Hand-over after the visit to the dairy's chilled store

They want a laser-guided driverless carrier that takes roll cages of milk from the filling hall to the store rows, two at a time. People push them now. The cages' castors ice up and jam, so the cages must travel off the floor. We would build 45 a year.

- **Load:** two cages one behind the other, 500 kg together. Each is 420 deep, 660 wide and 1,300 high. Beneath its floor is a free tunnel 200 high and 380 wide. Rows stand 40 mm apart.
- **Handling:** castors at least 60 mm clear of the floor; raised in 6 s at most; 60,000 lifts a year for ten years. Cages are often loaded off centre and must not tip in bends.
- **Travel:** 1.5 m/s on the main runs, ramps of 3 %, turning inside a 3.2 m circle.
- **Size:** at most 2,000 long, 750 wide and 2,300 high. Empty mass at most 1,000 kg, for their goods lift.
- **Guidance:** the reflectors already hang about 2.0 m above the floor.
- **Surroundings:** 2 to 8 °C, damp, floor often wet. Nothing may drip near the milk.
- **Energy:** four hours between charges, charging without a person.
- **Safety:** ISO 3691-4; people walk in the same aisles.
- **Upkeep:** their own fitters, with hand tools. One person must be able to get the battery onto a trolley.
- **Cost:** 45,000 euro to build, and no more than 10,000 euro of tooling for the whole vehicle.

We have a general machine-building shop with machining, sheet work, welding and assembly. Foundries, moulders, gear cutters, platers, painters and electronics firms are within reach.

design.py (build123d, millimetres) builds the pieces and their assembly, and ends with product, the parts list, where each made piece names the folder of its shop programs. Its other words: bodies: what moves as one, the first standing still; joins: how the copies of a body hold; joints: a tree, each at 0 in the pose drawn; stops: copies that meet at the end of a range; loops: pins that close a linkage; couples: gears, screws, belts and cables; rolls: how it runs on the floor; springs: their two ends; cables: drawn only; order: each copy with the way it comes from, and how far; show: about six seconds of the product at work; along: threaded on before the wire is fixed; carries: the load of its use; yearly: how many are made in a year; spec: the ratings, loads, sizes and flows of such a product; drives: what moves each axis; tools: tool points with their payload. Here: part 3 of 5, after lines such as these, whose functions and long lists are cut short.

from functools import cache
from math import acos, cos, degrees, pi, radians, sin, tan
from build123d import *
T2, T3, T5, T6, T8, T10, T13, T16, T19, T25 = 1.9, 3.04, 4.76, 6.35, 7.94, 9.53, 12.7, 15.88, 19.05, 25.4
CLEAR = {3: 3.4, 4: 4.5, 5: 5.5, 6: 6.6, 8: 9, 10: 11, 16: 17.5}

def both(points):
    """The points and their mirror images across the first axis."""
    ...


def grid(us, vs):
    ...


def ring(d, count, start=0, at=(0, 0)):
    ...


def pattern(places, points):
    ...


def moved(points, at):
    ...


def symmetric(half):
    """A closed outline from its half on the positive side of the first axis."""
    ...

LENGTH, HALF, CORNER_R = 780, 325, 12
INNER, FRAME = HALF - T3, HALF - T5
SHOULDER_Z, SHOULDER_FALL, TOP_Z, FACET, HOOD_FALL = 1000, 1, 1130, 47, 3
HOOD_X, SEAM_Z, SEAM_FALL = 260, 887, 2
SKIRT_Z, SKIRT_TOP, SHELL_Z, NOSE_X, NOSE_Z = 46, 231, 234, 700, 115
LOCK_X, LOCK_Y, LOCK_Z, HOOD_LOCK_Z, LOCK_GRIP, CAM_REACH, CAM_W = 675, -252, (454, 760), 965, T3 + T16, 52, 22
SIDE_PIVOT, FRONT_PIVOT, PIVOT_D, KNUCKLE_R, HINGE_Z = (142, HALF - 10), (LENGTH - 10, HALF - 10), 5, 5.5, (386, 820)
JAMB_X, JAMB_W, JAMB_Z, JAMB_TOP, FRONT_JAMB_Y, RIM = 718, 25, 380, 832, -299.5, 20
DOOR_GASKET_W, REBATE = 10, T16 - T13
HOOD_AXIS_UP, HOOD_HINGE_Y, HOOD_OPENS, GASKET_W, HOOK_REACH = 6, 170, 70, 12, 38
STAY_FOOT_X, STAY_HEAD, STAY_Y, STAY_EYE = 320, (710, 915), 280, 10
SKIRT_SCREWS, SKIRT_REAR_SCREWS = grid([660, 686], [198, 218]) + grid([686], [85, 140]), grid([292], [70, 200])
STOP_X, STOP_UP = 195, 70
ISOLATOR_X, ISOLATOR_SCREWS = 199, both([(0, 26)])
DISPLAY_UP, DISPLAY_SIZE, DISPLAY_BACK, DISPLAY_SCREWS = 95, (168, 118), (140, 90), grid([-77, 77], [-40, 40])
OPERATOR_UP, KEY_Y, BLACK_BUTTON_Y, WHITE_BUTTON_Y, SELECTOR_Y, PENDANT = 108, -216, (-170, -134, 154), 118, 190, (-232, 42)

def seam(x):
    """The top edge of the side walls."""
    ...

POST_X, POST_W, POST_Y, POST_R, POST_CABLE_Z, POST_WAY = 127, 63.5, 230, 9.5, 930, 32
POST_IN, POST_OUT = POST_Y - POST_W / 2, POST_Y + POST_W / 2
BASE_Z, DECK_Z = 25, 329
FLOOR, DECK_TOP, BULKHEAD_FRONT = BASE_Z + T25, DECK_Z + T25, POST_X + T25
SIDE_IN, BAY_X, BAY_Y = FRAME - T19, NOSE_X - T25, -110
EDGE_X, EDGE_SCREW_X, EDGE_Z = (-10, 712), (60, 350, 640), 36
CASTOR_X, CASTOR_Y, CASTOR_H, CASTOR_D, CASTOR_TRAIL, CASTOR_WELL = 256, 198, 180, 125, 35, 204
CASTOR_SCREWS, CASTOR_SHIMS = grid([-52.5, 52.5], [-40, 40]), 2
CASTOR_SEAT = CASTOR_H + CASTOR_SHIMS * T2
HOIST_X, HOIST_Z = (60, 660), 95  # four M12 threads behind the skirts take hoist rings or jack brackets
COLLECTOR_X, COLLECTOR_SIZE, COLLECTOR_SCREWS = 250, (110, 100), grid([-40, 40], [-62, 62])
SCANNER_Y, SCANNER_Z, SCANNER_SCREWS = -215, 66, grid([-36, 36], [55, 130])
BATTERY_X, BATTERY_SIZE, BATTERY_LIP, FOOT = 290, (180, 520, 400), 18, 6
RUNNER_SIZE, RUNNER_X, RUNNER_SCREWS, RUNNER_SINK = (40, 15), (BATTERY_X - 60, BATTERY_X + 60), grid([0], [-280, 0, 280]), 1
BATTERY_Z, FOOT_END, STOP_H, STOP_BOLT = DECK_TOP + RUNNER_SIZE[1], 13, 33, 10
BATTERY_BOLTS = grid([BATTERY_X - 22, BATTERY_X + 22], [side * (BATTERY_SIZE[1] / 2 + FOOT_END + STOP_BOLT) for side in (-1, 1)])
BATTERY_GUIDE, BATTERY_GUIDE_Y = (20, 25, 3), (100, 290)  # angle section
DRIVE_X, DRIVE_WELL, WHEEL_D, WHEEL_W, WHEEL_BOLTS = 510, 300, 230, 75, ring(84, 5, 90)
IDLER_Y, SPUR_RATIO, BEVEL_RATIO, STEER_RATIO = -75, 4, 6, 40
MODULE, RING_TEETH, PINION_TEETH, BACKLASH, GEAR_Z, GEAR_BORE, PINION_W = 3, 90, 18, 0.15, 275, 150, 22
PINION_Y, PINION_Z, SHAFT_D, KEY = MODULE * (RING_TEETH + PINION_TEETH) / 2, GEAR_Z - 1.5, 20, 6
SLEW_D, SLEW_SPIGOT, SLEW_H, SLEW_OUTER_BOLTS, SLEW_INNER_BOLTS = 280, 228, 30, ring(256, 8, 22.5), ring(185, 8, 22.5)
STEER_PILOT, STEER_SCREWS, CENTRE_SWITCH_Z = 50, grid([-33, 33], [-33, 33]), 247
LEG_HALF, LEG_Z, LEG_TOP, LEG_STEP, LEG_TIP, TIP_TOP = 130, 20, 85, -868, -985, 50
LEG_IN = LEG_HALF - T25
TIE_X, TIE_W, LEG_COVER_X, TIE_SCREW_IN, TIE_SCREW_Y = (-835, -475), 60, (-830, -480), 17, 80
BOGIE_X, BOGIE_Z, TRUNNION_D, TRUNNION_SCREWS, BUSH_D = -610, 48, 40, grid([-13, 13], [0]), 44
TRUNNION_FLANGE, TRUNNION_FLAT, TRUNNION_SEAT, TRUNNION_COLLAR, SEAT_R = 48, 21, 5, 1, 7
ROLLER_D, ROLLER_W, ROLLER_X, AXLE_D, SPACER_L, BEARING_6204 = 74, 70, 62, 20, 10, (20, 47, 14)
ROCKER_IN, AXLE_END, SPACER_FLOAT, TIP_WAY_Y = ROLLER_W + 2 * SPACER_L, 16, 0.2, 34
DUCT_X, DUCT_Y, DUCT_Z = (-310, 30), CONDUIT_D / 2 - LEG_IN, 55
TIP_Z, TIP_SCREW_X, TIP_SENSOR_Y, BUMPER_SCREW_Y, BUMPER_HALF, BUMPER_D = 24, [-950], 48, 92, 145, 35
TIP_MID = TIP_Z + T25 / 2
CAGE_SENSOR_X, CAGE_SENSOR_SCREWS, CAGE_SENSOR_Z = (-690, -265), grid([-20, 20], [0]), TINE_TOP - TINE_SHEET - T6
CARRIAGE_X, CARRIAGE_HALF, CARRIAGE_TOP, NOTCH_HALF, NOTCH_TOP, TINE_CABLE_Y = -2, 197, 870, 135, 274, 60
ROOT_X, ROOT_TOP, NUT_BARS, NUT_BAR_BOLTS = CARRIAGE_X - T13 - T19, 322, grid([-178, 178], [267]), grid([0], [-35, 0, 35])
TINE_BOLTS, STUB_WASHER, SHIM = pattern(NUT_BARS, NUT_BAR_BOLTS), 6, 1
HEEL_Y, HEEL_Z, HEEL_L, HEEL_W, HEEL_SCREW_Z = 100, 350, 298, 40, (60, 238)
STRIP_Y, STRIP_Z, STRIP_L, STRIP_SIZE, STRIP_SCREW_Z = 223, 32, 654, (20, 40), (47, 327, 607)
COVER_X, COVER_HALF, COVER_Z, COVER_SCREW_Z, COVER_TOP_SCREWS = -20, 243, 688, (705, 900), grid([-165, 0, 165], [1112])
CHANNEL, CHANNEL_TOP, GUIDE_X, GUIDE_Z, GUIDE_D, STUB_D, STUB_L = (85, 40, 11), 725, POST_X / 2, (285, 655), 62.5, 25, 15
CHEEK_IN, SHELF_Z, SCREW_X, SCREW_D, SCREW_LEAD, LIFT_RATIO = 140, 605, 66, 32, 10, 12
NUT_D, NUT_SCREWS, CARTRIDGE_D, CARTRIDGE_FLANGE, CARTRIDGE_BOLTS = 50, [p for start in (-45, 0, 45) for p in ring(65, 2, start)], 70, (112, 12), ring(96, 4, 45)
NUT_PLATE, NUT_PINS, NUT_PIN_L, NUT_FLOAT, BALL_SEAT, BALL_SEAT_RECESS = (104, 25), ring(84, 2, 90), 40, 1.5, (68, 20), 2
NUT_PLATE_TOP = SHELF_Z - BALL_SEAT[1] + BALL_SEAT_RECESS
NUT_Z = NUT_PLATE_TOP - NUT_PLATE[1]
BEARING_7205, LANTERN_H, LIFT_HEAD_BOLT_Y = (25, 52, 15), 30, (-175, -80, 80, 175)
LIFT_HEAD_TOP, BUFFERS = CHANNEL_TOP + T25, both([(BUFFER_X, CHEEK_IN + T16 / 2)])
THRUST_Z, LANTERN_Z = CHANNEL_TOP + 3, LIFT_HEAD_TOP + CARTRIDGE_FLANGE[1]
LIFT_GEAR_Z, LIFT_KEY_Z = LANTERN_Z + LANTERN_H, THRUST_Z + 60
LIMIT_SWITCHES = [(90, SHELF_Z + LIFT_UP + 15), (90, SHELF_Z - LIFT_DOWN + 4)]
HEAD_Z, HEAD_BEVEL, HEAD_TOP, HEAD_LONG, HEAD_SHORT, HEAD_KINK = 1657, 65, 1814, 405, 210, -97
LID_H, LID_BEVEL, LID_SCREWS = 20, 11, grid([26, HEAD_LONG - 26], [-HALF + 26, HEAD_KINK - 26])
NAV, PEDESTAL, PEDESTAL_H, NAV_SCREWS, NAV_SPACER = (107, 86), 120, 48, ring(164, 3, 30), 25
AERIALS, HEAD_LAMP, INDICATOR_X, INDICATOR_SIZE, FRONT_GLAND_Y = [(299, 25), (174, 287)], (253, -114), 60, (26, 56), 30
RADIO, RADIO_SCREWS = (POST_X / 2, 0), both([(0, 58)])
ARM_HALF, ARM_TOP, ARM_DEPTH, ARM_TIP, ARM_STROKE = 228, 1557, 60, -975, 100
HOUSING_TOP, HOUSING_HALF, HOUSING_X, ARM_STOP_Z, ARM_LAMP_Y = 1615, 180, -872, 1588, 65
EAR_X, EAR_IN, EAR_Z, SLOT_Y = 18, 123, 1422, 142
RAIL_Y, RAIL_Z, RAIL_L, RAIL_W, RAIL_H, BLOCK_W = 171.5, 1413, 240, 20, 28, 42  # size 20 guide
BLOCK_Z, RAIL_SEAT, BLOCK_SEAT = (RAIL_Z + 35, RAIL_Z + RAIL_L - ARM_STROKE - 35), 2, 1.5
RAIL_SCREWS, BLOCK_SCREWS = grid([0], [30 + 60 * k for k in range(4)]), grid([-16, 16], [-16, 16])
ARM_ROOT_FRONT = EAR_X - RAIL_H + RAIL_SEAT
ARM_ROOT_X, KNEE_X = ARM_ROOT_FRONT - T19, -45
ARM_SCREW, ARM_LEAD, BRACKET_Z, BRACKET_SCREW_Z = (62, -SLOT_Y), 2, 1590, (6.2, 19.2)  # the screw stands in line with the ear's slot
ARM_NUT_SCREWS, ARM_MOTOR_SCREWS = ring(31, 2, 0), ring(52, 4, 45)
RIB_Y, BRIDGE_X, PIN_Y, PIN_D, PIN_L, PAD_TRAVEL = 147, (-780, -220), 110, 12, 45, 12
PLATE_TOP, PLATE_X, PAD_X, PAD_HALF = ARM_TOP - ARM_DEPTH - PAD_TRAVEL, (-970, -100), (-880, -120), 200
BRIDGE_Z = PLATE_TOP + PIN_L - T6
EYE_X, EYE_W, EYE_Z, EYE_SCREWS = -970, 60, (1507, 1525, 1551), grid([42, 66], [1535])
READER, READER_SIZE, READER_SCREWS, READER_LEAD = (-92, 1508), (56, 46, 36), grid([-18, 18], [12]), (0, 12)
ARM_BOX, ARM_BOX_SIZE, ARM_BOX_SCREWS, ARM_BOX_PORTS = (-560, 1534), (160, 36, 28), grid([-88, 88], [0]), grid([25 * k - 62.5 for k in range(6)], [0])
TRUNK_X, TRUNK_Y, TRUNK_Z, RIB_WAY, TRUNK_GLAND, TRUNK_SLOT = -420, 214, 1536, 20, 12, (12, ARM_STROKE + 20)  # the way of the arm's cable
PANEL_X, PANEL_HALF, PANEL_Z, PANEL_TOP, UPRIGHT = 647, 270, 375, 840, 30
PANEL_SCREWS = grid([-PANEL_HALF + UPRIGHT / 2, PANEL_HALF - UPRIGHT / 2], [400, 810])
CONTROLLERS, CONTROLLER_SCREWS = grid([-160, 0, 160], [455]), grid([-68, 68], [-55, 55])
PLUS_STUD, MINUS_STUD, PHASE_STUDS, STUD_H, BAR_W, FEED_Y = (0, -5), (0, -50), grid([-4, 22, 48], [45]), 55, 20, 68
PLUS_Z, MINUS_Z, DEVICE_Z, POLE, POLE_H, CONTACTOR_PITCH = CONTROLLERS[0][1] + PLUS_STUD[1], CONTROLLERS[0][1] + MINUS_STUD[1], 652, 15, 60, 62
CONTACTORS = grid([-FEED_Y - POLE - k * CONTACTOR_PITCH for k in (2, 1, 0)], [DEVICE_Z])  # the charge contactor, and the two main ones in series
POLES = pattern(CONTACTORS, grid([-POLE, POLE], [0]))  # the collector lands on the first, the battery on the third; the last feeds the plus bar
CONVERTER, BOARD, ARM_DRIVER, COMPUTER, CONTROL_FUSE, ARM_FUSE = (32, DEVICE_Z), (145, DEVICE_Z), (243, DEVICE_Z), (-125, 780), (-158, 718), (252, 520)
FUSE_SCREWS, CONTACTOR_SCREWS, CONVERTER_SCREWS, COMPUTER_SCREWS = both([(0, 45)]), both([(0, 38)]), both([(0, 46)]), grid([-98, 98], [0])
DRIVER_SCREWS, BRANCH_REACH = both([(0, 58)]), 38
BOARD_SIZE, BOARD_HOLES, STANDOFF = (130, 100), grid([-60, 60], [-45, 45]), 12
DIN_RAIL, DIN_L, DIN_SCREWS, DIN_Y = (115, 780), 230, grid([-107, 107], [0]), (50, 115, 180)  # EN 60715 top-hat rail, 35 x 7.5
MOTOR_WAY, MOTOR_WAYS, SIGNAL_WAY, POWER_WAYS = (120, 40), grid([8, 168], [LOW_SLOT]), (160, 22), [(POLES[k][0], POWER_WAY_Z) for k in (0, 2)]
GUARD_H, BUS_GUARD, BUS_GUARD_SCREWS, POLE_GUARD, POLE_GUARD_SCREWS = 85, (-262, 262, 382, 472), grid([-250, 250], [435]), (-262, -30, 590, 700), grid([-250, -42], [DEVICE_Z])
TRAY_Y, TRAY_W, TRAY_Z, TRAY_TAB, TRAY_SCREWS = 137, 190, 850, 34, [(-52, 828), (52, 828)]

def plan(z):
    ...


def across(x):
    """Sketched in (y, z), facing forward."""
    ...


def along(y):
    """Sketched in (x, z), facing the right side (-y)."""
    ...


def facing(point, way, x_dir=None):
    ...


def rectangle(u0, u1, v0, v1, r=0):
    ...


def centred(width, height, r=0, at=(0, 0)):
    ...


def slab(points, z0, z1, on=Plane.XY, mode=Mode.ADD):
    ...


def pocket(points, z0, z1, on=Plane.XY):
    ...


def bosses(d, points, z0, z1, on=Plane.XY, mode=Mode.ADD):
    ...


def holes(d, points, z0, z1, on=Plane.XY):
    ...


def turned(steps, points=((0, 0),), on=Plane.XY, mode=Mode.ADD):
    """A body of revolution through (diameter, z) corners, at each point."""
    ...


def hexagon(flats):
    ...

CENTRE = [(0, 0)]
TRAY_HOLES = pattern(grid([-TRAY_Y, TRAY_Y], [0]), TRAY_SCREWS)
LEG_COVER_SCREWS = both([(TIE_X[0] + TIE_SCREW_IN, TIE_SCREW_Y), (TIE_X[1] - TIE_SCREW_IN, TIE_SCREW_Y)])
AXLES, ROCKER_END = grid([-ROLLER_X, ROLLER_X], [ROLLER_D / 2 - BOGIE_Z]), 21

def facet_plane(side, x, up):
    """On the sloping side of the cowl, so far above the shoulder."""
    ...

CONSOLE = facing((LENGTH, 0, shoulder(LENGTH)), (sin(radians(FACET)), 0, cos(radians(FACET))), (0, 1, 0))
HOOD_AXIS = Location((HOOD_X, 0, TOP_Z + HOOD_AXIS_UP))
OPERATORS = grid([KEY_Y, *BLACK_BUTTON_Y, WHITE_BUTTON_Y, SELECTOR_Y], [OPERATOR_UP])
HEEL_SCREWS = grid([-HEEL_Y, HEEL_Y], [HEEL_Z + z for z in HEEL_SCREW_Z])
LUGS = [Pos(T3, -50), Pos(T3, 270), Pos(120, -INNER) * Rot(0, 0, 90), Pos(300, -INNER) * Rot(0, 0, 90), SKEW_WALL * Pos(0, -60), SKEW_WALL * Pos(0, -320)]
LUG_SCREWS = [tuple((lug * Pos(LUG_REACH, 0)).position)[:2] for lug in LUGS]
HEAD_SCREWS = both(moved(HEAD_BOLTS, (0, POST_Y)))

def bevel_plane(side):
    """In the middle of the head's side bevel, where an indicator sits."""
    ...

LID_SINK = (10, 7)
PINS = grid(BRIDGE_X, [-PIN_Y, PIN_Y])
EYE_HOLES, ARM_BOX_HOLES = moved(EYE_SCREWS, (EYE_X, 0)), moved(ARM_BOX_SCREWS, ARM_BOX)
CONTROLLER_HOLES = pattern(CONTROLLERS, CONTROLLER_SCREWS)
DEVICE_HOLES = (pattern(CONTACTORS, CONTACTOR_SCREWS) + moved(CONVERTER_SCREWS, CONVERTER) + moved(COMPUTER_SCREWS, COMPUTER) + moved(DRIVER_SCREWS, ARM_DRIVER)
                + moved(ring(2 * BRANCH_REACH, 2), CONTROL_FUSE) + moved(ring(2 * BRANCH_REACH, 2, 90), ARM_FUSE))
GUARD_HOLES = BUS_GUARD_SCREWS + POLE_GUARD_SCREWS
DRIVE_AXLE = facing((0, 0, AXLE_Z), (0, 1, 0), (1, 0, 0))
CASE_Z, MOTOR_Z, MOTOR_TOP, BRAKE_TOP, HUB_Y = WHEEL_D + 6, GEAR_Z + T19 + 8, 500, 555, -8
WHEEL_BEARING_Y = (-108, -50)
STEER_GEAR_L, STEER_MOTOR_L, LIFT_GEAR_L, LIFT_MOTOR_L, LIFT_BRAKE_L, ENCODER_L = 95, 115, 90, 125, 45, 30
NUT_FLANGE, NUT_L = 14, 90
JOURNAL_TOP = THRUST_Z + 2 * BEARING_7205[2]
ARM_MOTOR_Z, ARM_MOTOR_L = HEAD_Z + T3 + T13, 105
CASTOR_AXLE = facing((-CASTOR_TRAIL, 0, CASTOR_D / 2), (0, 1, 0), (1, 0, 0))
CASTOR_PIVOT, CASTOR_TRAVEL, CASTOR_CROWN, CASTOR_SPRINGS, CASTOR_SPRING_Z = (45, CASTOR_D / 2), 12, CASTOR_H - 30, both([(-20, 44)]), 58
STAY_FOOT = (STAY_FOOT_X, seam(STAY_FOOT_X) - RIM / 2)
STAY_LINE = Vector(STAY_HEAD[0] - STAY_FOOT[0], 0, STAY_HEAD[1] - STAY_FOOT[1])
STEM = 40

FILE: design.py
@cache
def make_selector():
    with BuildPart() as part:
        turned([(0, -STEM), (22, -STEM), (22, 0), (30, 0), (30, 11, 2), (0, 11)])
        slab(centred(7, 26, 3), 11, 26)
    return part.part


@cache
def make_socket():
    with BuildPart() as part:
        turned([(0, -STEM), (22, -STEM), (22, 0), (28, 0), (28, 4), (20, 4), (20, 14, 2), (0, 14)])
    return part.part


@cache
def make_lamp():
    with BuildPart() as part:
        turned([(0, -STEM), (22, -STEM), (22, 0), (30, 0), (30, 20, 11), (0, 20)])
    return part.part


@cache
def make_indicator():
    with BuildPart() as part:
        slab(centred(*INDICATOR_SIZE, 12), 0, 11)
        fillet(part.edges().group_by(Axis.Z)[-1], 8)
        bosses(22, CENTRE, -STEM, 0)
    return part.part


@cache
def make_beacon_base():
    with BuildPart() as part:
        turned([(0, -STEM), (22, -STEM), (22, 0), (42, 0), (42, 9), (36, 13), (27, 13), (27, 19), (0, 19)])
    return part.part


@cache
def make_beacon_lens():
    with BuildPart() as part:
        turned([(27, 13), (32, 13), (32, 34, 13), (0, 34), (0, 31.5), (27, 31.5, 10.5)])
    return part.part


@cache
def make_display():
    with BuildPart() as part:
        slab(centred(*DISPLAY_SIZE, 5), 0, 9)
        slab(centred(*DISPLAY_BACK, 3), -38, 0)
        pocket(centred(118, 86), 7, 9)
        holes(4, DISPLAY_SCREWS, 0, 7)
    return part.part


@cache
def make_screen():
    with BuildPart() as part:
        slab(centred(118, 86), 7, 8.5)
    return part.part


@cache
def make_isolator():
    """Its body hangs under the cowl"""
    with BuildPart() as part:
        slab(centred(56, 70, 6), -T3 - 80, -T3)
        turned([(0, -T3), (20, -T3), (20, 8), (10, 10), (10, 30), (8, 30), (8, 44), (0, 44)])
        bosses(18, both([(0, 20)]), -T3 - 95, -T3 - 80)
        holes(5, ISOLATOR_SCREWS, -T3 - 12, -T3)
    return part.part


@cache
def make_isolator_knob():
    with BuildPart() as part:
        turned([(8, 30), (22, 30), (30, 50), (48, 56), (48, 70, 4), (0, 72), (0, 46), (8, 46)])
    return part.part


# ================================================================ Bought: sensors
NAV_Z, NAV_FLANGE = HEAD_TOP + PEDESTAL_H + T6 + NAV_SPACER, 14


@cache
def make_nav_base():
    with BuildPart() as part:
        with BuildSketch(Plane.XZ):
            with BuildLine():
                Polyline((50, 92), (0, 92), (0, -16), (68, -16), (68, 0), (95, 0), (95, NAV_FLANGE - 4), (91, NAV_FLANGE), (70, NAV_FLANGE))
                RadiusArc((70, NAV_FLANGE), (50, 92), 190)
            make_face()
        revolve(axis=Axis.Z)
        bosses(16, [(0, 30)], -105, -55, Plane.XZ)  # M12 plug
        holes(CLEAR[6], NAV_SCREWS, 0, NAV_FLANGE)
    return part.part


@cache
def make_nav_window():
    with BuildPart() as part:
        turned([(0, 92), (100, 92), (102, 112), (112, 160, 3), (0, 160)])
    return part.part


@cache
def make_aerial():
    with BuildPart() as part:
        turned([(0, -16), (10, -16), (10, 0), (16, 0), (14, 30), (6, 146, 2), (0, 146)])
    return part.part


@cache
def make_safety_scanner():
    """Hung upside down; x = 0 is its back, z = 0 the end of its optics."""
    with BuildPart() as part:
        slab([(0, -51), (98, -51, 16), (98, 51, 16), (0, 51)], 40, 152)
        bosses(26, [(0, 100)], 98, 100, Plane.YZ)
        holes(6, SCANNER_SCREWS, 0, 14, Plane.YZ)
    return part.part


@cache
def make_scanner_optics():
    with BuildPart() as part:
        turned([(0, 0), (92, 0, 3), (94, 12), (76, 40), (0, 40)], [(50, 0)])
    return part.part


@cache
def make_arm_scanner():
    """Its side at y = 0 lies on the arm's rib; x = 0 is the axis of its optics, in the window of the arm's face."""
    foot, waist, top = EYE_Z
    with BuildPart() as part:
        slab([(-EYE_W / 2, 0, 14), (75, 0), (75, EYE_W), (-EYE_W / 2, EYE_W, 14)], foot, waist)
        slab(rectangle(EYE_W / 2, 75, 0, EYE_W), waist, top)
        holes(4, EYE_SCREWS, -10, 0, Plane.XZ)
    return part.part


@cache
def make_arm_optics():
    _, waist, top = EYE_Z
    with BuildPart() as part:
        turned([(0, waist), (EYE_W - 6, waist), (EYE_W - 12, top, 3), (0, top)], [(0, EYE_W / 2)])
    return part.part


@cache
def make_label_reader():
    """It looks under the arm at the first cage's label; z = 0 is its back."""
    width, height, depth = READER_SIZE
    with BuildPart() as part:
        slab(centred(width, height, 5), 0, depth)
        holes(4, READER_SCREWS, 0, 9)
    return part.part


@cache
def make_grommet(hole):
    """Lines a cable way"""
    bore, lip = hole - 6, hole + 5
    with BuildPart() as part:
        turned([(bore, -T6 - 3, 1), (hole, -T6 - 3), (lip - 3, -T6), (hole, -T6), (hole, 0), (lip, 0), (lip, 3, 1), (bore, 3, 1)])
    return part.part


@cache
def make_gland(thread, flats, bore):
    with BuildPart() as part:
        turned([(bore, -12), (thread, -12), (thread, 5), (flats - 1, 5), (flats - 1, 17, 3), (bore, 17)])
        slab(hexagon(flats), 0, 5)
        holes(bore, CENTRE, 0, 5)
    return part.part


SENSOR_L, SHORT_SENSOR_L = 50, 35


@cache
def make_barrel_sensor(length=SENSOR_L):
    """M12 x 1; z = 0 is its face"""
    with BuildPart() as part:
        turned([(0, 0), (11, 0), (12, 0.5), (12, length - 4), (8, length - 4), (8, length), (0, length)])
    return part.part


@cache
def make_cage_sensor():
    """It senses the cage's steel through the tine, which is not magnetic"""
    with BuildPart() as part:
        slab(centred(56, 30, 3), -10, 0)
        bosses(18, CENTRE, 0, T6 - 0.5)
        holes(CLEAR[4], CAGE_SENSOR_SCREWS, -10, 0)
        holes(8, CAGE_SENSOR_SCREWS, -10, -5.5)
    return part.part


EDGE_OUT = 18


@cache
def make_safety_edge():
    """Rubber profile on its carrier rail; z = 0 lies on the base."""
    with BuildPart() as part:
        slab([(-13, 0), (9, 0), (9, EDGE_OUT, 8), (-13, EDGE_OUT, 8)], *EDGE_X, Plane.YZ)
        holes(CLEAR[5], grid(EDGE_SCREW_X, [0]), 0, EDGE_OUT)
        holes(9.5, grid(EDGE_SCREW_X, [0]), 3, EDGE_OUT)
    return part.part


@cache
def make_left_safety_edge():
    with BuildPart() as part:
        add(mirror(make_safety_edge(), Plane.XZ, mode=Mode.PRIVATE))
    return part.part


@cache
def make_bumper():
    r = BUMPER_D / 2
    with BuildPart() as part:
        slab([(-r, 0, 4), (r, 0, 4), (r, BUMPER_D, 14), (-r, BUMPER_D, 14)], -BUMPER_HALF, BUMPER_HALF, Plane.YZ)
        holes(14, grid([-TIP_SENSOR_Y, TIP_SENSOR_Y], [0]), 0, BUMPER_D)
        holes(CLEAR[6], grid([-BUMPER_SCREW_Y, BUMPER_SCREW_Y], [0]), 0, BUMPER_D)
        holes(11, grid([-BUMPER_SCREW_Y, BUMPER_SCREW_Y], [0]), 5, BUMPER_D)
    return part.part


# ================================================================ Bought: supply and controls
BATTERY_POLES, BATTERY_SOCKET, FUSE, PLUG_H = grid([6, 40], [0]), (70, -30), (0, -110), 60


@cache
def make_battery():
    """With a foot plate, a handle, and a two-pole socket in its lid."""
    length, width, height = BATTERY_SIZE
    with BuildPart() as part:
        slab(centred(length, width, 8), 0, height)
        slab(centred(length + 2 * BATTERY_LIP, width + 2 * FOOT_END, 8), 0, FOOT)
        slab([(-65, -width / 2), (-65, -width / 2 - 45, 14), (65, -width / 2 - 45, 14), (65, -width / 2), (53, -width / 2), (53, -width / 2 - 33, 4), (-53, -width / 2 - 33, 4), (-53, -width / 2)], 110, 126)
        bosses(16, [BATTERY_SOCKET], height, height + 16)  # management socket
        holes(12, BATTERY_POLES, height - 25, height)
        holes(5, moved(FUSE_SCREWS, FUSE), height - 9, height)
    return part.part


@cache
def make_battery_plug():
    """z = 0 lies on the battery's lid."""
    (plus, _), (minus, _) = BATTERY_POLES
    with BuildPart() as part:
        slab(rectangle(plus - 16, minus + 16, -16, 16, 6), 0, PLUG_H - 15)
        bosses(22, BATTERY_POLES, PLUG_H - 15, PLUG_H)
        bosses(12, BATTERY_POLES, -24, 0)
    return part.part


POWER_D, PALM, LUG_L = 15, 3.5, 45


@cache
def make_cable_lug():
    """For 70 mm2 and an M8 screw; its barrel points along +x."""
    with BuildPart() as part:
        slab([(-11, -10, 9), (18, -10), (18, 10), (-11, 10, 9)], 0, PALM)
        bosses(POWER_D, [(0, POWER_D / 2 + 0.2)], 15, LUG_L, Plane.YZ)
        holes(8.4, CENTRE, 0, PALM)
    return part.part


@cache
def make_clinch_stud():
    """Its ribs bite into the bus bar; z = 0 is the back of the bar."""
    with BuildPart() as part:
        turned([(0, -1.8), (12.5, -1.8), (12.5, 0), (8.1, 0), (8.1, T5 - 1), (8, T5 - 1), (8, 19.5), (7, 20), (0, 20)])
    return part.part


@cache
def make_guard_spacer():
    with BuildPart() as part:
        slab(hexagon(12), 0, GUARD_H)
        bosses(5, CENTRE, -6, 0)
        holes(5, CENTRE, GUARD_H - 10, GUARD_H)
    return part.part


@cache
def make_edge_trim():
    """Lines a slot in the panel; z = 0 is the panel's face."""
    width, height = MOTOR_WAY
    with BuildPart() as part:
        slab(centred(width, height, 8), -T6, 0)
        for z in (-T6 - 2, 0):
            slab(centred(width + 4, height + 4, 10), z, z + 2)
        pocket(centred(width - 4, height - 4, 6), -T6 - 2, 2)
    return part.part


@cache
def make_collector():
    length, width = COLLECTOR_SIZE
    with BuildPart() as part:
        slab(centred(length, width, 5), -20, 40)
        slab(centred(length, width + 40, 5), 0, FOOT)
        bosses(18, both([(30, 25)]), 40, 55)
        holes(CLEAR[6], COLLECTOR_SCREWS, 0, FOOT)
    return part.part


@cache
def make_collector_shoe():
    """Drawn in; the unit lowers it onto a plate that is flush with the floor, a stroke that has no joint here"""
    with BuildPart() as part:
        slab(centred(90, 30, 5), -T25, -20)
    return part.part


@cache
def make_controller():
    with BuildPart() as part:
        slab(centred(150, 130, 5), 0, FOOT)
        slab(centred(120, 126, 8), FOOT, 45)
        bosses(BAR_W, [PLUS_STUD, MINUS_STUD], 45, STUD_H)
        bosses(16, PHASE_STUDS, 45, STUD_H)
        slab(centred(36, 16, 2, (-36, 45)), 45, 60)  # keyed signal socket
        holes(8, [PLUS_STUD, MINUS_STUD], STUD_H - 19, STUD_H)
        holes(CLEAR[5], CONTROLLER_SCREWS, 0, FOOT)
    return part.part


def device(width, height, depth, screws, size=5):
    """A case on a foot plate."""
    slab(centred(width, height, 4), 0, depth)
    reach = [2 * max(abs(p[k]) for p in screws) + 14 for k in (0, 1)]
    slab(centred(max(reach[0], 24), max(reach[1], 24), 4), 0, FOOT)
    holes(CLEAR[size], screws, 0, FOOT)


COMPUTER_SOCKETS, BRANCH_H, DRIVER_H = grid(range(-70, 71, 28), [-15]), 30, 35


@cache
def make_fuse():
    """It plugs into the battery's lid, between the cells and the socket."""
    with BuildPart() as part:
        device(36, 74, 36, FUSE_SCREWS)
    return part.part


@cache
def make_branch_fuse():
    with BuildPart() as part:
        device(60, 24, BRANCH_H, ring(2 * BRANCH_REACH, 2))
    return part.part


@cache
def make_arm_driver():
    with BuildPart() as part:
        device(50, 100, DRIVER_H, DRIVER_SCREWS)
    return part.part


@cache
def make_contactor():
    """A rib parts its two poles; coil and mirror contact share a socket in its top."""
    poles = grid([-POLE, POLE], [0])
    with BuildPart() as part:
        device(56, 60, POLE_H - 6, CONTACTOR_SCREWS)
        bosses(BAR_W, poles, POLE_H - 6, POLE_H)
        slab(centred(3, 50), POLE_H - 6, POLE_H + 20)
        holes(8, poles, POLE_H - 19, POLE_H)
    return part.part


@cache
def make_converter():
    with BuildPart() as part:
        device(76, 76, 40, CONVERTER_SCREWS)
        for y in range(-30, 31, 10):
            slab(centred(3, 68, 0, (y, 0)), 40, 50)
    return part.part


@cache
def make_computer():
    with BuildPart() as part:
        device(180, 80, 45, COMPUTER_SCREWS)
        bosses(14, COMPUTER_SOCKETS, 45, 55)  # keyed M12 sockets
    return part.part


@cache
def make_radio():
    with BuildPart() as part:
        device(80, 100, 32, RADIO_SCREWS, size=4)
    return part.part


@cache
def make_junction_box():
    with BuildPart() as part:
        device(*ARM_BOX_SIZE, ARM_BOX_SCREWS, size=4)
        holes(12, ARM_BOX_PORTS, ARM_BOX_SIZE[2] - 10, ARM_BOX_SIZE[2])
    return part.part


SENSOR_PLUG_L = 36


@cache
def make_sensor_plug():
    """Straight M12 x 1 plug, IEC 61076-2-101; z = 0 lies on the box."""
    with BuildPart() as part:
        turned([(0, -9), (12, -9), (12, 0), (15, 0), (15, 12), (13, 12), (13, 26), (7, SENSOR_PLUG_L), (0, SENSOR_PLUG_L)])
    return part.part


@cache
def make_din_rail():
    with BuildPart() as part:
        slab(symmetric([(13.5, 0), (13.5, 6.5), (17.5, 6.5), (17.5, 7.5), (12.5, 7.5), (12.5, 1)]), -DIN_L / 2, DIN_L / 2, Plane.YZ)
        holes(CLEAR[5], DIN_SCREWS, 0, 1)
    return part.part


@cache
def make_din_module(width, depth):
    with BuildPart() as part:
        slab(symmetric([(40, 4), (40, depth - 22), (24, depth - 22), (24, depth)]), -width / 2, width / 2, Plane.YZ)
        pocket(symmetric([(15, 4), (15, 6.5), (17.5, 6.5), (17.5, 7.5)]), -width / 2, width / 2, Plane.YZ)
    return part.part


# ================================================================ Where each copy stands
HERE, FLIP = Location(), Rot(180, 0, 0)
SIDES = (-1, 1)


def on(plane, points=CENTRE, z=0, under=False):
    """Places on a plane; under: the copy's z points the other way."""
    return [plane.location * Pos(u, v, z) * (FLIP if under else HERE) for u, v in points]


def pair(y, t):
    """Two plates of thickness t that stand along the vehicle, their inner faces at +-y."""
    return [along(-y).location, along(y + t).location]


def outward(points, y, sign=1):
    """Places at (x, z) on both sides, pointing away from the centre line."""
    return [facing((x, side * y, z), (0, sign * side, 0)).location for side in SIDES for x, z in points]


def each(places, *offsets):
    return [place * offset for place in places for offset in offsets]


DRIVE, STEERING, LIFT_AXIS = Pos(DRIVE_X, 0, 0), Pos(DRIVE_X, PINION_Y, DECK_TOP), Pos(SCREW_X, 0, 0)
LIFT_GEAR = Pos(SCREW_X, 0, LIFT_GEAR_Z)
CASTORS = [Pos(CASTOR_X, side * CASTOR_Y, 0) for side in SIDES]
ROLLER_AXES = [facing((BOGIE_X + x, 0, BOGIE_Z + z), (0, 1, 0)).location for x, z in AXLES]
ROLLERS = each(ROLLER_AXES, Pos(0, 0, -SPACER_L - ROLLER_W), Pos(0, 0, SPACER_L))
ROLLER_BEARINGS = each(ROLLERS, HERE, Pos(0, 0, ROLLER_W - BEARING_6204[2]))
SHIMS = outward(grid([GUIDE_X], GUIDE_Z), CHEEK_IN + T16)
GUIDES = each(SHIMS, Pos(0, 0, SHIM))
THRUST_BEARINGS = on(plan(THRUST_Z), [(SCREW_X, 0)]) + on(plan(THRUST_Z + BEARING_7205[2]), [(SCREW_X, 0)])
PANEL_FACE, LID_Z = across(PANEL_X + T6), HEAD_TOP + T10

RAIL_FACE, BATTERY_LID = across(EAR_X - RAIL_H), Pos(BATTERY_X, 0, BATTERY_Z + BATTERY_SIZE[2])
LOCKS = [facing((LOCK_X, side * HALF, z), (0, side, 0), (1, 0, 0)).location for side in SIDES for z in LOCK_Z]
LOCKS += [facing((LENGTH, LOCK_Y, z), (1, 0, 0), (0, -1, 0)).location for z in LOCK_Z] + [facing((LENGTH, 0, HOOD_LOCK_Z), (1, 0, 0), (0, 0, -1)).location]
DOOR_AXES = [(SIDE_PIVOT[0], -SIDE_PIVOT[1]), SIDE_PIVOT, FRONT_PIVOT]
LUG_Z = (HINGE_Z[0] - T6 - 1, HINGE_Z[1] + T6)
HINGES = each([HOOD_AXIS], Pos(0, -HOOD_HINGE_Y), Pos(0, HOOD_HINGE_Y))
STAY = facing((STAY_HEAD[0], STAY_Y - STAY_EYE / 2 - 0.2, STAY_HEAD[1]), -STAY_LINE, (-STAY_LINE.Z, 0, STAY_LINE.X)).location
STAY_ENDS = [facing((x, STAY_Y - STAY_EYE - 0.4, z), (0, -1, 0)).location for x, z in (STAY_FOOT, STAY_HEAD)]
ARM_FACE = facing((ARM_TIP, 0, ARM_STOP_Z), (-1, 0, 0), (0, 1, 0))
STOPS = [facet_plane(side, STOP_X, STOP_UP).location for side in SIDES] + on(ARM_FACE)
LAMPS = on(plan(HEAD_Z), [HEAD_LAMP], under=True) + on(ARM_FACE, [(ARM_LAMP_Y, 0)])
INDICATORS = [Pos(0, 0, HEAD_Z) * bevel_plane(side).location for side in SIDES]
LIMIT_FACE_X, CENTRE_FACE_X = POST_X - 5, DRIVE_X + DRIVE_WELL / 2  # 2 from their targets, set by their threads
SWITCHES = on(across(LIMIT_FACE_X), LIMIT_SWITCHES) + on(across(CENTRE_FACE_X), [(0, CENTRE_SWITCH_Z)])
TIP_SENSORS = on(across(LEG_TIP - 8), grid([-TIP_SENSOR_Y, TIP_SENSOR_Y], [TIP_MID]))
SLOPE_DOWN = Rot(0, SEAM_FALL, 0)
BUS_STUDS, CABLE_STUDS = pattern(CONTROLLERS, [PLUS_STUD, MINUS_STUD]), [(-FEED_Y, PLUS_Z), (FEED_Y, PLUS_Z), (FEED_Y, MINUS_Z)]
RETURN_STUDS = [BUS_STUDS[1], BUS_STUDS[-1]]  # of battery and collector
CABLE_LUGS = [PANEL_FACE.location * Pos(*at, z) * Rot(0, 0, turn) for at, z, turn in [
    (POLES[0], POLE_H, -90), (POLES[2], POLE_H + T5, -90), (POLES[5], POLE_H, -90), (CABLE_STUDS[0], STUD_H + T5, 90), (RETURN_STUDS[0], STUD_H + T5, 180), (RETURN_STUDS[1], STUD_H + T5, 0)]]
GUIDE_REACH, GUIDE_TOP = BATTERY_SIZE[0] / 2 + BATTERY_LIP + 1 + BATTERY_GUIDE[2], DECK_TOP + BATTERY_GUIDE[1]

AT = {
    "Base": on(plan(BASE_Z)), "Bulkhead": on(across(POST_X)), "Side plate": pair(SIDE_IN, T19), "Front wall": on(across(BAY_X)), "Bay wall": on(across(BAY_X - T25)),
    "Castor bridge": [CASTORS[0] * Pos(0, 0, CASTOR_SEAT + T19) * FLIP, CASTORS[1] * Pos(0, 0, CASTOR_SEAT)], "Deck": on(plan(DECK_Z)),
    "Castor shim": each(CASTORS, *(Pos(0, 0, CASTOR_H + k * T2) for k in range(CASTOR_SHIMS))), "Hoist lug": [facing((HOIST_X[0] - side * T25 / 2, 0, 0), (side, 0, 0), (0, side, 0)).location for side in SIDES],
    "Right post": [Pos(POST_X / 2, -POST_Y, FLOOR)], "Left post": [Pos(POST_X / 2, POST_Y, FLOOR)], "Post cap": on(plan(HEAD_Z - T13), both([(POST_X / 2, POST_Y)])),
    "Right ear": on(across(EAR_X - BLOCK_SEAT)), "Left ear": on(across(EAR_X - BLOCK_SEAT)),
    "Guide channel": [Pos(GUIDE_X, -POST_IN, FLOOR), Pos(GUIDE_X, POST_IN, FLOOR) * Rot(0, 0, 180)],
    "Upright": on(plan(DECK_TOP), both([(PANEL_X - T13 / 2, PANEL_HALF - UPRIGHT / 2)])),
    "Right leg rail": pair(LEG_IN, T25)[:1], "Left leg rail": pair(LEG_IN, T25)[1:], "Leg tie": [Pos(TIE_X[0], 0, LEG_TOP - T3 - T25), Pos(TIE_X[1], 0, LEG_TOP - T3 - T25) * Rot(0, 0, 180)],
    "Leg conduit": [HERE], "Rail conduit": on(across(DUCT_X[0]), [(DUCT_Y, DUCT_Z)]),
    "Leg cover": on(plan(LEG_TOP - T3)), "Tip block": on(plan(TIP_Z)),
    "Rocker": [Pos(BOGIE_X, 0, BOGIE_Z) * at for at in pair(ROCKER_IN, T13)], "Axle": each(ROLLER_AXES, Pos(0, 0, -ROCKER_IN - T13)),
    "Roller spacer": each(ROLLERS, Pos(0, 0, SPACER_FLOAT - SPACER_L), Pos(0, 0, ROLLER_W)), "Trunnion": [facing((BOGIE_X, side * (LEG_IN + TRUNNION_SEAT), BOGIE_Z), (0, -side, 0), (side, 0, 0)).location for side in SIDES],
    "Side wall": pair(INNER, T3), "Right column": [HERE], "Left column": [HERE], "Sill": [HERE], "Lintel": [HERE], "Nose": [HERE], "Cowl": [HERE], "Hood": [HERE],
    "Front door": [HERE], "Right door": [HERE], "Left door": [HERE], "Right skirt": [HERE], "Left skirt": [HERE],
    "Side rim": [Pos(BULKHEAD_FRONT + 0.8, side * (INNER - RIM / 2), seam(BULKHEAD_FRONT + 0.8)) * SLOPE_DOWN * Pos(0, 0, -RIM / 2) * Rot(0, 90, 0) for side in SIDES],
    "Front rim": [Pos(LENGTH - T3 - RIM / 2, HALF - CORNER_R, seam(LENGTH) - RIM / 2) * Rot(90, 0, 0)],
    "Side jamb": [Pos(JAMB_X + JAMB_W / 2, T16 / 2 - INNER, JAMB_TOP) * FLIP, Pos(JAMB_X + JAMB_W / 2, INNER - T16 / 2, JAMB_Z)], "Front jamb": [Pos(LENGTH - T3 - REBATE - T13 / 2, FRONT_JAMB_Y, DECK_TOP) * Rot(0, 0, 90)],
    "Door gasket": each(pair(INNER - REBATE, T5), Pos(JAMB_X, 0)) + on(across(LENGTH - T3 - REBATE), [(FRONT_JAMB_Y - DOOR_GASKET_W / 2, 0)]),
    "Hood keeper": on(along(T6 / 2)), "Hinge pad": each(HINGES, *(turn * Pos(0, 0, -HOOD_AXIS_UP - T3 - T6) for turn in (Rot(0, 0, 180), Rot(0, HOOD_FALL, 0)))),
    "Side hinge arm": [Pos(*DOOR_AXES[0], z + T6) * FLIP for z in HINGE_Z] + [Pos(*DOOR_AXES[1], z) for z in HINGE_Z], "Front hinge arm": [Pos(*FRONT_PIVOT, z) for z in HINGE_Z],
    "Door lug": [Pos(*DOOR_AXES[0], z + T6) * FLIP for z in LUG_Z] + [Pos(*DOOR_AXES[1], z) for z in LUG_Z] + [Pos(*FRONT_PIVOT, z) * Rot(0, 0, -90) for z in LUG_Z],
    "Rim boss": [STAY_ENDS[0] * Pos(0, 0, STAY_Y - STAY_EYE - 0.4 - INNER + RIM)], "Hood boss": [STAY_ENDS[1] * Pos(0, 0, STAY_Y - STAY_EYE - 0.4 - INNER)],
    "Side gasket": [Pos(HOOD_X + 3, y, seam(HOOD_X + 3)) * SLOPE_DOWN for y in (-HALF, HALF - GASKET_W)], "Front gasket": [Pos(LENGTH - GASKET_W / 2, 0, seam(LENGTH))],
    "Load cover": [HERE], "Mast top": [HERE], "Cover spacer": on(across(COVER_X + T3), grid([-POST_Y, POST_Y], COVER_SCREW_Z)),
    "Wear strip": [Pos(-STRIP_SIZE[0] / 2, -STRIP_Y, STRIP_Z + STRIP_L) * FLIP, Pos(-STRIP_SIZE[0] / 2, STRIP_Y, STRIP_Z)],
    "Carriage plate": on(across(CARRIAGE_X - T13)), "Cheek": pair(CHEEK_IN, T16), "Nut shelf": [Pos(SCREW_X, 0, SHELF_Z)], "Nut plate": [Pos(SCREW_X, 0, NUT_Z)], "Tine": [HERE], "Tine root": on(across(ROOT_X)),
    "Nut bar": on(across(CARRIAGE_X), NUT_BARS), "Sensor seat": on(plan(CAGE_SENSOR_Z), grid(CAGE_SENSOR_X, [0])),
    "Heel bar": on(plan(HEEL_Z), both([(CARRIAGE_X - T13 - HEEL_W / 2, HEEL_Y)])),
    "Lift head": [Pos(SCREW_X, 0, CHANNEL_TOP)], "Thrust housing": [Pos(SCREW_X, 0, LIFT_HEAD_TOP)], "Lantern": [Pos(SCREW_X, 0, LANTERN_Z)],
    "Ring gear": [DRIVE * Pos(0, 0, GEAR_Z)], "Pinion": [Pos(DRIVE_X, PINION_Y, PINION_Z) * Rot(0, 0, -90)],
    "Head tray": on(plan(HEAD_Z)), "Head beam": on(plan(HEAD_Z + T3)), "Head lug": [Pos(0, 0, HEAD_TOP - T5 - T6) * lug for lug in LUGS], "Head top": on(plan(HEAD_TOP - T5)),
    "Pedestal": on(plan(HEAD_TOP), [NAV]), "Pedestal plate": on(plan(HEAD_TOP + PEDESTAL_H), [NAV]), "Scanner spacer": on(plan(NAV_Z - NAV_SPACER), moved(NAV_SCREWS, NAV)),
    "Lid frame": on(plan(HEAD_TOP)), "Lid": on(plan(LID_Z)),
    "Arm root": on(across(ARM_ROOT_X)), "Arm tray": [HERE], "Arm rib": pair(RIB_Y, T6), "Spring bridge": on(plan(BRIDGE_Z), grid(BRIDGE_X, [0])), "Tip housing": [HERE], "Arm face": on(across(ARM_TIP)),
    "Nut bracket": on(plan(BRACKET_Z), [ARM_SCREW]), "Pressure plate": on(plan(PLATE_TOP - T5)), "Pad": on(plan(PLATE_TOP - T5 - T13)), "Pad pin": on(plan(PLATE_TOP), PINS), "Pad nut": on(plan(PLATE_TOP - T5), PINS, under=True), "Pad spring": on(plan(PLATE_TOP), PINS),
    "Cable tray": on(plan(0), grid([0], [-TRAY_Y, TRAY_Y])), "Panel": on(across(PANEL_X)), "Bus bar": on(PANEL_FACE, grid([0], [PLUS_Z, MINUS_Z]), STUD_H), "Relay board": on(across(PANEL_X + STANDOFF), [BOARD]),
    "Link bar": on(PANEL_FACE, [POLES[1], POLES[3]], POLE_H), "Bus guard": on(PANEL_FACE, z=GUARD_H), "Contactor guard": on(PANEL_FACE, z=GUARD_H),
    "Runner": on(along(0), grid(RUNNER_X, [DECK_TOP + RUNNER_SIZE[1] / 2])),
    "Battery stop": [facing((x, y, DECK_TOP), (y, 0, 0), (0, y, 0)).location * Pos(-STOP_BOLT, 0, -T25 / 2) for x, y in BATTERY_BOLTS],
    "Battery guide": [facing((BATTERY_X + side * GUIDE_REACH, side * y, GUIDE_TOP), (0, -side, 0), (-side, 0, 0)).location for side in SIDES for y in (BATTERY_GUIDE_Y[1], -BATTERY_GUIDE_Y[0])],
    # wheel drive and steering
    "Gear case": [DRIVE], "Wheel shaft": [DRIVE], "Idler shaft": [DRIVE * Pos(0, IDLER_Y)], "Traction rotor": [DRIVE], "Traction stator": [DRIVE],
    "Traction brake": [DRIVE * Pos(0, 0, MOTOR_TOP) * Rot(0, 0, 180)], "Traction encoder": [DRIVE * Pos(0, 0, BRAKE_TOP) * Rot(0, 0, 180)],
    "Wheel bearing": [DRIVE * at for y in WHEEL_BEARING_Y for at in on(DRIVE_AXLE, z=y)], "Shaft seal": [DRIVE * at for at in on(DRIVE_AXLE, z=-31)],
    "Wheel centre": [DRIVE * DRIVE_AXLE.location], "Drive tyre": [DRIVE * DRIVE_AXLE.location],
    "Slew inner ring": [DRIVE * Pos(0, 0, GEAR_Z + T19)], "Slew outer ring": [DRIVE * Pos(0, 0, GEAR_Z + T19)],
    "Steering gearhead": [STEERING], "Steering shaft": [STEERING * Rot(0, 0, -90)], "Steering stator": [STEERING * Pos(0, 0, STEER_GEAR_L)], "Steering rotor": [STEERING * Pos(0, 0, STEER_GEAR_L)],
    "Steering encoder": [STEERING * Pos(0, 0, STEER_GEAR_L + STEER_MOTOR_L)], "Pinion washer": [Pos(DRIVE_X, PINION_Y, PINION_Z - 3)],
    "Key": [Pos(DRIVE_X, PINION_Y, PINION_Z + PINION_W / 2 + 0.5) * Rot(0, 0, -90), Pos(SCREW_X, 0, LIFT_KEY_Z)],
    # lift and arm drives
    "Ball screw": [LIFT_AXIS], "Ball nut": [Pos(SCREW_X, 0, NUT_Z)], "Spherical washer": [Pos(SCREW_X, 0, SHELF_Z - BALL_SEAT[1])], "Conical seat": [Pos(SCREW_X, 0, SHELF_Z - BALL_SEAT[1])],
    "Nut pin": on(plan(NUT_PLATE_TOP), moved(NUT_PINS, (SCREW_X, 0))), "Nut pin washer": on(plan(SHELF_Z + T19), moved(NUT_PINS, (SCREW_X, 0))),
    "Thrust inner ring": THRUST_BEARINGS, "Thrust outer ring": THRUST_BEARINGS, "Lock nut": [Pos(SCREW_X, 0, JOURNAL_TOP)],
    "Lift gearhead": [LIFT_GEAR], "Lift hollow shaft": [LIFT_GEAR], "Lift stator": [LIFT_GEAR * Pos(0, 0, LIFT_GEAR_L) * Rot(0, 0, -90)], "Lift rotor": [LIFT_GEAR * Pos(0, 0, LIFT_GEAR_L)],
    "Lift brake": [LIFT_GEAR * Pos(0, 0, LIFT_GEAR_L + LIFT_MOTOR_L)], "Lift encoder": [LIFT_GEAR * Pos(0, 0, LIFT_GEAR_L + LIFT_MOTOR_L + LIFT_BRAKE_L)],
    "Buffer": on(plan(FLOOR), BUFFERS) + on(plan(CHANNEL_TOP), BUFFERS, under=True),
    "Guide shim": SHIMS, "Guide stub": GUIDES, "Guide roller": GUIDES, "Stub washer": each(SHIMS, Pos(0, 0, -T16 - STUB_WASHER)),
    "Arm motor": on(plan(ARM_MOTOR_Z), [ARM_SCREW]), "Lead screw": on(plan(ARM_MOTOR_Z), [ARM_SCREW]), "Lead nut": on(plan(BRACKET_Z + T25), [ARM_SCREW]),
    "Profile rail": on(RAIL_FACE, grid([-RAIL_Y, RAIL_Y], [RAIL_Z])), "Rail block": on(RAIL_FACE, grid([-RAIL_Y, RAIL_Y], BLOCK_Z)),
    # free wheels
    "Castor plate": CASTORS, "Castor fork": CASTORS, "Castor arm": CASTORS, "Castor spring": each(CASTORS, *on(plan(CASTOR_SPRING_Z), CASTOR_SPRINGS)), "Castor wheel": each(CASTORS, CASTOR_AXLE.location),
    "Load roller": ROLLERS, "Roller inner ring": ROLLER_BEARINGS, "Roller outer ring": ROLLER_BEARINGS, "Bogie bush": outward([(BOGIE_X, BOGIE_Z)], ROCKER_IN + T13 - 12),
    # door furniture
    "Hinge pin": [Pos(*axis, z) for axis in DOOR_AXES for z in (HINGE_Z[0] + T6 - 12, HINGE_Z[1])],
    "Lock housing": LOCKS, "Lock insert": LOCKS, "Lock cam": LOCKS[:-1], "Hook cam": LOCKS[-1:], "Lock ring": each(LOCKS, Pos(0, 0, -T3) * FLIP),
    "Fixed leaf": each(HINGES, Rot(0, 0, 180)), "Moving leaf": each(HINGES, Rot(0, HOOD_FALL, 0)), "Stay barrel": [STAY], "Stay rod": [STAY], "Stay washer": STAY_ENDS,
    # operators, sensors and electrics
    "Stop button": STOPS, "Black button": on(CONSOLE, grid(BLACK_BUTTON_Y, [OPERATOR_UP])), "White button": on(CONSOLE, [(WHITE_BUTTON_Y, OPERATOR_UP)]),
    "Key switch": on(CONSOLE, [(KEY_Y, OPERATOR_UP)]), "Selector": on(CONSOLE, [(SELECTOR_Y, OPERATOR_UP)]), "Pendant socket": on(CONSOLE, [PENDANT]), "Beacon base": LAMPS[:1], "Beacon lens": LAMPS[:1], "Lamp": LAMPS[1:], "Indicator": INDICATORS,
    "Ring nut": each(on(CONSOLE, [*OPERATORS, PENDANT]) + STOPS + LAMPS + INDICATORS, Pos(0, 0, -T3) * FLIP),
    "Display": on(CONSOLE, [(0, DISPLAY_UP)]), "Screen": on(CONSOLE, [(0, DISPLAY_UP)]), "Isolator": [Pos(ISOLATOR_X, 0, TOP_Z)], "Isolator knob": [Pos(ISOLATOR_X, 0, TOP_Z)],
    "Navigation scanner": on(plan(NAV_Z), [NAV]), "Navigation window": on(plan(NAV_Z), [NAV]), "Aerial": on(plan(HEAD_TOP), AERIALS), "Radio": on(plan(ARM_MOTOR_Z), [RADIO]),
    "Safety scanner": [Pos(BAY_X, SCANNER_Y, SCANNER_Z)], "Scanner optics": [Pos(BAY_X, SCANNER_Y, SCANNER_Z)],
    "Arm scanner": [Pos(EYE_X, -RIB_Y, 0)], "Arm optics": [Pos(EYE_X, -RIB_Y, 0)], "Label reader": on(across(ARM_ROOT_FRONT), [READER]),
    "Junction box": on(along(RIB_Y), [ARM_BOX]), "Sensor plug": on(along(RIB_Y), moved(ARM_BOX_PORTS, ARM_BOX), ARM_BOX_SIZE[2]),
    "Proximity switch": SWITCHES, "Pad switch": on(plan(PLATE_TOP + PAD_TRAVEL + 1), grid(BRIDGE_X, [0])), "Tip sensor": TIP_SENSORS,
    "Sensor nut": on(across(BULKHEAD_FRONT), LIMIT_SWITCHES) + on(across(NOSE_X), [(0, CENTRE_SWITCH_Z)]) + each(TIP_SENSORS, Pos(0, 0, 28)) + on(plan(BRIDGE_Z), grid(BRIDGE_X, [0]), under=True),
    "Grommet": on(across(POST_X), grid([-POST_Y, POST_Y], [POST_CABLE_Z])) + on(PANEL_FACE, POWER_WAYS), "Edge trim": on(PANEL_FACE, MOTOR_WAYS),
    "Gland": on(along(NAV[1] + PEDESTAL / 2), [(NAV[0], HEAD_TOP + PEDESTAL_H / 2)], under=True) + on(across(NAV[0] + PEDESTAL / 2), [(NAV[1] + FRONT_GLAND_Y, HEAD_TOP + PEDESTAL_H / 2)]),
    "Small gland": on(across(ARM_ROOT_X), [(TRUNK_Y, TRUNK_Z)], under=True), "Small grommet": on(along(RIB_Y), [(TRUNK_X, TRUNK_Z)]),
    "Cage sensor": on(plan(CAGE_SENSOR_Z), grid(CAGE_SENSOR_X, [0])),
    "Right safety edge": [facing((0, -FRAME, EDGE_Z), (0, -1, 0), (1, 0, 0)).location], "Left safety edge": [facing((0, FRAME, EDGE_Z), (0, 1, 0), (1, 0, 0)).location],
    "Bumper": [facing((LEG_TIP, 0, TIP_MID), (-1, 0, 0), (0, 1, 0)).location],
    "Battery": [Pos(BATTERY_X, 0, BATTERY_Z)], "Battery plug": [BATTERY_LID], "Fuse": [BATTERY_LID * Pos(*FUSE)], "Collector": [Pos(COLLECTOR_X, 0, FLOOR)], "Collector shoe": on(plan(FLOOR), both([(COLLECTOR_X, 25)])),
    "Motor controller": on(PANEL_FACE, CONTROLLERS), "Contactor": on(PANEL_FACE, CONTACTORS), "Converter": on(PANEL_FACE, [CONVERTER]), "Computer": on(PANEL_FACE, [COMPUTER]),
    "DIN rail": on(PANEL_FACE, [DIN_RAIL]), "Safety controller": on(PANEL_FACE, [(DIN_Y[0], DIN_RAIL[1])]), "Input module": on(PANEL_FACE, [(DIN_Y[1], DIN_RAIL[1])]), "Terminal block": on(PANEL_FACE, [(DIN_Y[2], DIN_RAIL[1])]),
    "Arm driver": on(PANEL_FACE, [ARM_DRIVER]), "Branch fuse": on(PANEL_FACE, [CONTROL_FUSE]) + each(on(PANEL_FACE, [ARM_FUSE]), Rot(0, 0, 90)), "Guard spacer": on(PANEL_FACE, GUARD_HOLES),
    "Cable lug": CABLE_LUGS, "Clinch stud": on(PANEL_FACE, CABLE_STUDS, STUD_H), "Lug nut": [CABLE_LUGS[3] * Pos(0, 0, PALM)] + on(PANEL_FACE, CABLE_STUDS[1:], STUD_H + T5),
    "Mast top nut": on(across(COVER_X + 2 * T3), COVER_TOP_SCREWS),
    "Standoff": on(across(PANEL_X), moved(BOARD_HOLES, BOARD)),
}

CAP, BUTTON, SUNK, GRUB = "ISO4762", "ISO7380", "ISO10642", "ISO4026"
# All screws without a nylon nut are set with medium threadlocker.
SCREWS = {  # standard, thread, length, places
    "Trunnion screw": (BUTTON, 8, 35, outward(moved(TRUNNION_SCREWS, (BOGIE_X, BOGIE_Z)), LEG_HALF)),
    "Axle screw": (GRUB, 6, 12, [facing((BOGIE_X + x, side * (ROCKER_IN + T13 / 2), BOGIE_Z + z), (x, 0, 0)).location * Pos(0, 0, AXLE_END / 2 + 11.98) for side in SIDES for x, z in AXLES]),
    "Tip screw": (BUTTON, 8, 40, outward(grid(TIP_SCREW_X, [TIP_MID]), LEG_HALF)),
    "Leg cover screw": (BUTTON, 5, 12, on(plan(LEG_TOP), LEG_COVER_SCREWS)),
    "Bumper screw": (CAP, 6, 16, on(across(LEG_TIP - 5), grid([-BUMPER_SCREW_Y, BUMPER_SCREW_Y], [TIP_MID]), under=True)),
    "Castor screw": (CAP, 10, 30, on(plan(CASTOR_H - 8), pattern(both([(CASTOR_X, CASTOR_Y)]), CASTOR_SCREWS), under=True)),
    "Collector screw": (CAP, 6, 16, on(plan(FLOOR + FOOT), moved(COLLECTOR_SCREWS, (COLLECTOR_X, 0)))),
    "Scanner screw": (CAP, 6, 35, on(across(BAY_X - T25), moved(SCANNER_SCREWS, (SCANNER_Y, SCANNER_Z)), under=True)),
    "Edge screw": (CAP, 5, 12, outward(grid(EDGE_SCREW_X, [EDGE_Z]), FRAME + 3)),
    "Wheel bolt": (CAP, 10, 30, [DRIVE * at for at in on(DRIVE_AXLE, WHEEL_BOLTS, 10)]),
    "Inner slew bolt": (CAP, 8, 65, on(plan(GEAR_Z + T19 + SLEW_H), moved(SLEW_INNER_BOLTS, (DRIVE_X, 0)))),
    "Outer slew bolt": (CAP, 10, 45, on(plan(DECK_TOP), moved(SLEW_OUTER_BOLTS, (DRIVE_X, 0)))),
    "Steering screw": (CAP, 6, 20, on(plan(DECK_TOP + 10), moved(STEER_SCREWS, (DRIVE_X, PINION_Y)))),
    "Pinion screw": (BUTTON, 6, 16, on(plan(PINION_Z - 3), [(DRIVE_X, PINION_Y)], under=True)),
    "Tine bolt": (CAP, 16, 50, on(across(ROOT_X), TINE_BOLTS, under=True)),
    "Heel screw": (CAP, 8, 30, on(across(CARRIAGE_X), HEEL_SCREWS)),
    "Cage sensor screw": (CAP, 4, 10, on(plan(CAGE_SENSOR_Z - 5.5), pattern(grid(CAGE_SENSOR_X, [0]), CAGE_SENSOR_SCREWS), under=True)),
    "Stub screw": (SUNK, 10, 25, each(SHIMS, Pos(0, 0, -T16 - STUB_WASHER) * FLIP)),
    "Ball nut screw": (CAP, 8, 25, on(plan(NUT_Z - NUT_FLANGE), moved(NUT_SCREWS, (SCREW_X, 0)), under=True)),
    "Lift head bolt": (CAP, 10, 45, on(across(BULKHEAD_FRONT), grid(LIFT_HEAD_BOLT_Y, [CHANNEL_TOP + T25 / 2]))),
    "Cartridge bolt": (CAP, 8, 70, on(plan(LIFT_GEAR_Z + 10), moved(CARTRIDGE_BOLTS, (SCREW_X, 0)))),
    "Strip screw": (SUNK, 6, 30, on(across(-STRIP_SIZE[0]), grid([-POST_Y, POST_Y], [STRIP_Z + z for z in STRIP_SCREW_Z]), under=True)),
    "Cover screw": (BUTTON, 6, 30, on(across(COVER_X), grid([-POST_Y, POST_Y], COVER_SCREW_Z), under=True)),
    "Mast top screw": (BUTTON, 5, 16, on(across(COVER_X), COVER_TOP_SCREWS, under=True)),
    "Skirt screw": (SUNK, 5, 16, outward(SKIRT_SCREWS, HALF)),
    "Rear skirt screw": (BUTTON, 5, 8, on(across(0), [(side * y, z) for side in SIDES for y, z in SKIRT_REAR_SCREWS], under=True)),
    "Rail screw": (CAP, 5, 20, on(RAIL_FACE, pattern(grid([-RAIL_Y, RAIL_Y], [RAIL_Z]), RAIL_SCREWS), 7)),
    "Block screw": (CAP, 5, 20, on(across(EAR_X + T16 - BLOCK_SEAT), pattern(grid([-RAIL_Y, RAIL_Y], BLOCK_Z), BLOCK_SCREWS))),
    "Bracket screw": (CAP, 6, 35, on(across(ARM_ROOT_X), grid([-SLOT_Y], [BRACKET_Z + z for z in BRACKET_SCREW_Z]), under=True)),
    "Lead nut screw": (CAP, 4, 35, on(plan(BRACKET_Z), moved(ARM_NUT_SCREWS, ARM_SCREW), under=True)),
    "Arm motor screw": (CAP, 5, 16, on(plan(ARM_MOTOR_Z + 6), moved(ARM_MOTOR_SCREWS, ARM_SCREW))),
    "Arm scanner screw": (CAP, 4, 12, on(along(-RIB_Y - T6), EYE_HOLES)),
    "Junction box screw": (CAP, 4, 12, on(along(RIB_Y - FOOT), ARM_BOX_HOLES)),
    "Reader screw": (CAP, 4, 25, on(across(ARM_ROOT_X), moved(READER_SCREWS, READER), under=True)),
    "Head bolt": (CAP, 10, 30, on(plan(ARM_MOTOR_Z), HEAD_SCREWS)),
    "Radio screw": (CAP, 4, 12, on(plan(ARM_MOTOR_Z + FOOT), moved(RADIO_SCREWS, RADIO))),
    "Head top screw": (SUNK, 5, 12, on(plan(HEAD_TOP), LUG_SCREWS)),
    "Lid screw": (CAP, 5, 30, on(plan(LID_Z + LID_H - LID_SINK[1]), LID_SCREWS)),
    "Navigation screw": (CAP, 6, 45, on(plan(NAV_Z + NAV_FLANGE), moved(NAV_SCREWS, NAV))),
    "Runner screw": (SUNK, 6, 25, on(plan(BATTERY_Z - RUNNER_SINK), pattern(grid(RUNNER_X, [0]), RUNNER_SCREWS))),
    "Battery bolt": (CAP, 8, 50, on(plan(DECK_TOP + STOP_H), BATTERY_BOLTS)),
    "Fuse screw": (CAP, 5, 12, [BATTERY_LID * Pos(*at, FOOT) for at in moved(FUSE_SCREWS, FUSE)]),
    "Panel screw": (CAP, 6, 16, on(PANEL_FACE, PANEL_SCREWS)),
    "Tray screw": (BUTTON, 5, 8, on(across(BULKHEAD_FRONT + T3), TRAY_HOLES) + on(across(PANEL_X - T3), TRAY_HOLES, under=True)),
    "Lug screw": (CAP, 8, 20, each([CABLE_LUGS[k] for k in (0, 1, 2, 4, 5)], Pos(0, 0, PALM))),
    "Device screw": (CAP, 5, 12, on(PANEL_FACE, CONTROLLER_HOLES + DEVICE_HOLES, FOOT)),
    "Bus screw": (CAP, 8, 20, on(PANEL_FACE, [at for at in BUS_STUDS if at not in RETURN_STUDS], STUD_H + T5) + on(PANEL_FACE, [POLES[k] for k in (1, 3, 4)], POLE_H + T5)),
    "Guard screw": (BUTTON, 5, 10, on(PANEL_FACE, GUARD_HOLES, GUARD_H + T3)),
    "DIN screw": (BUTTON, 5, 6, on(PANEL_FACE, moved(DIN_SCREWS, DIN_RAIL), 1)),
    "Board screw": (CAP, 3, 8, on(across(PANEL_X + STANDOFF + 1.6), moved(BOARD_HOLES, BOARD))),
    "Isolator screw": (BUTTON, 5, 12, on(plan(TOP_Z), moved(ISOLATOR_SCREWS, (ISOLATOR_X, 0)))),
    "Display screw": (CAP, 4, 8, on(CONSOLE, moved(DISPLAY_SCREWS, (0, DISPLAY_UP)), -T3, under=True)),
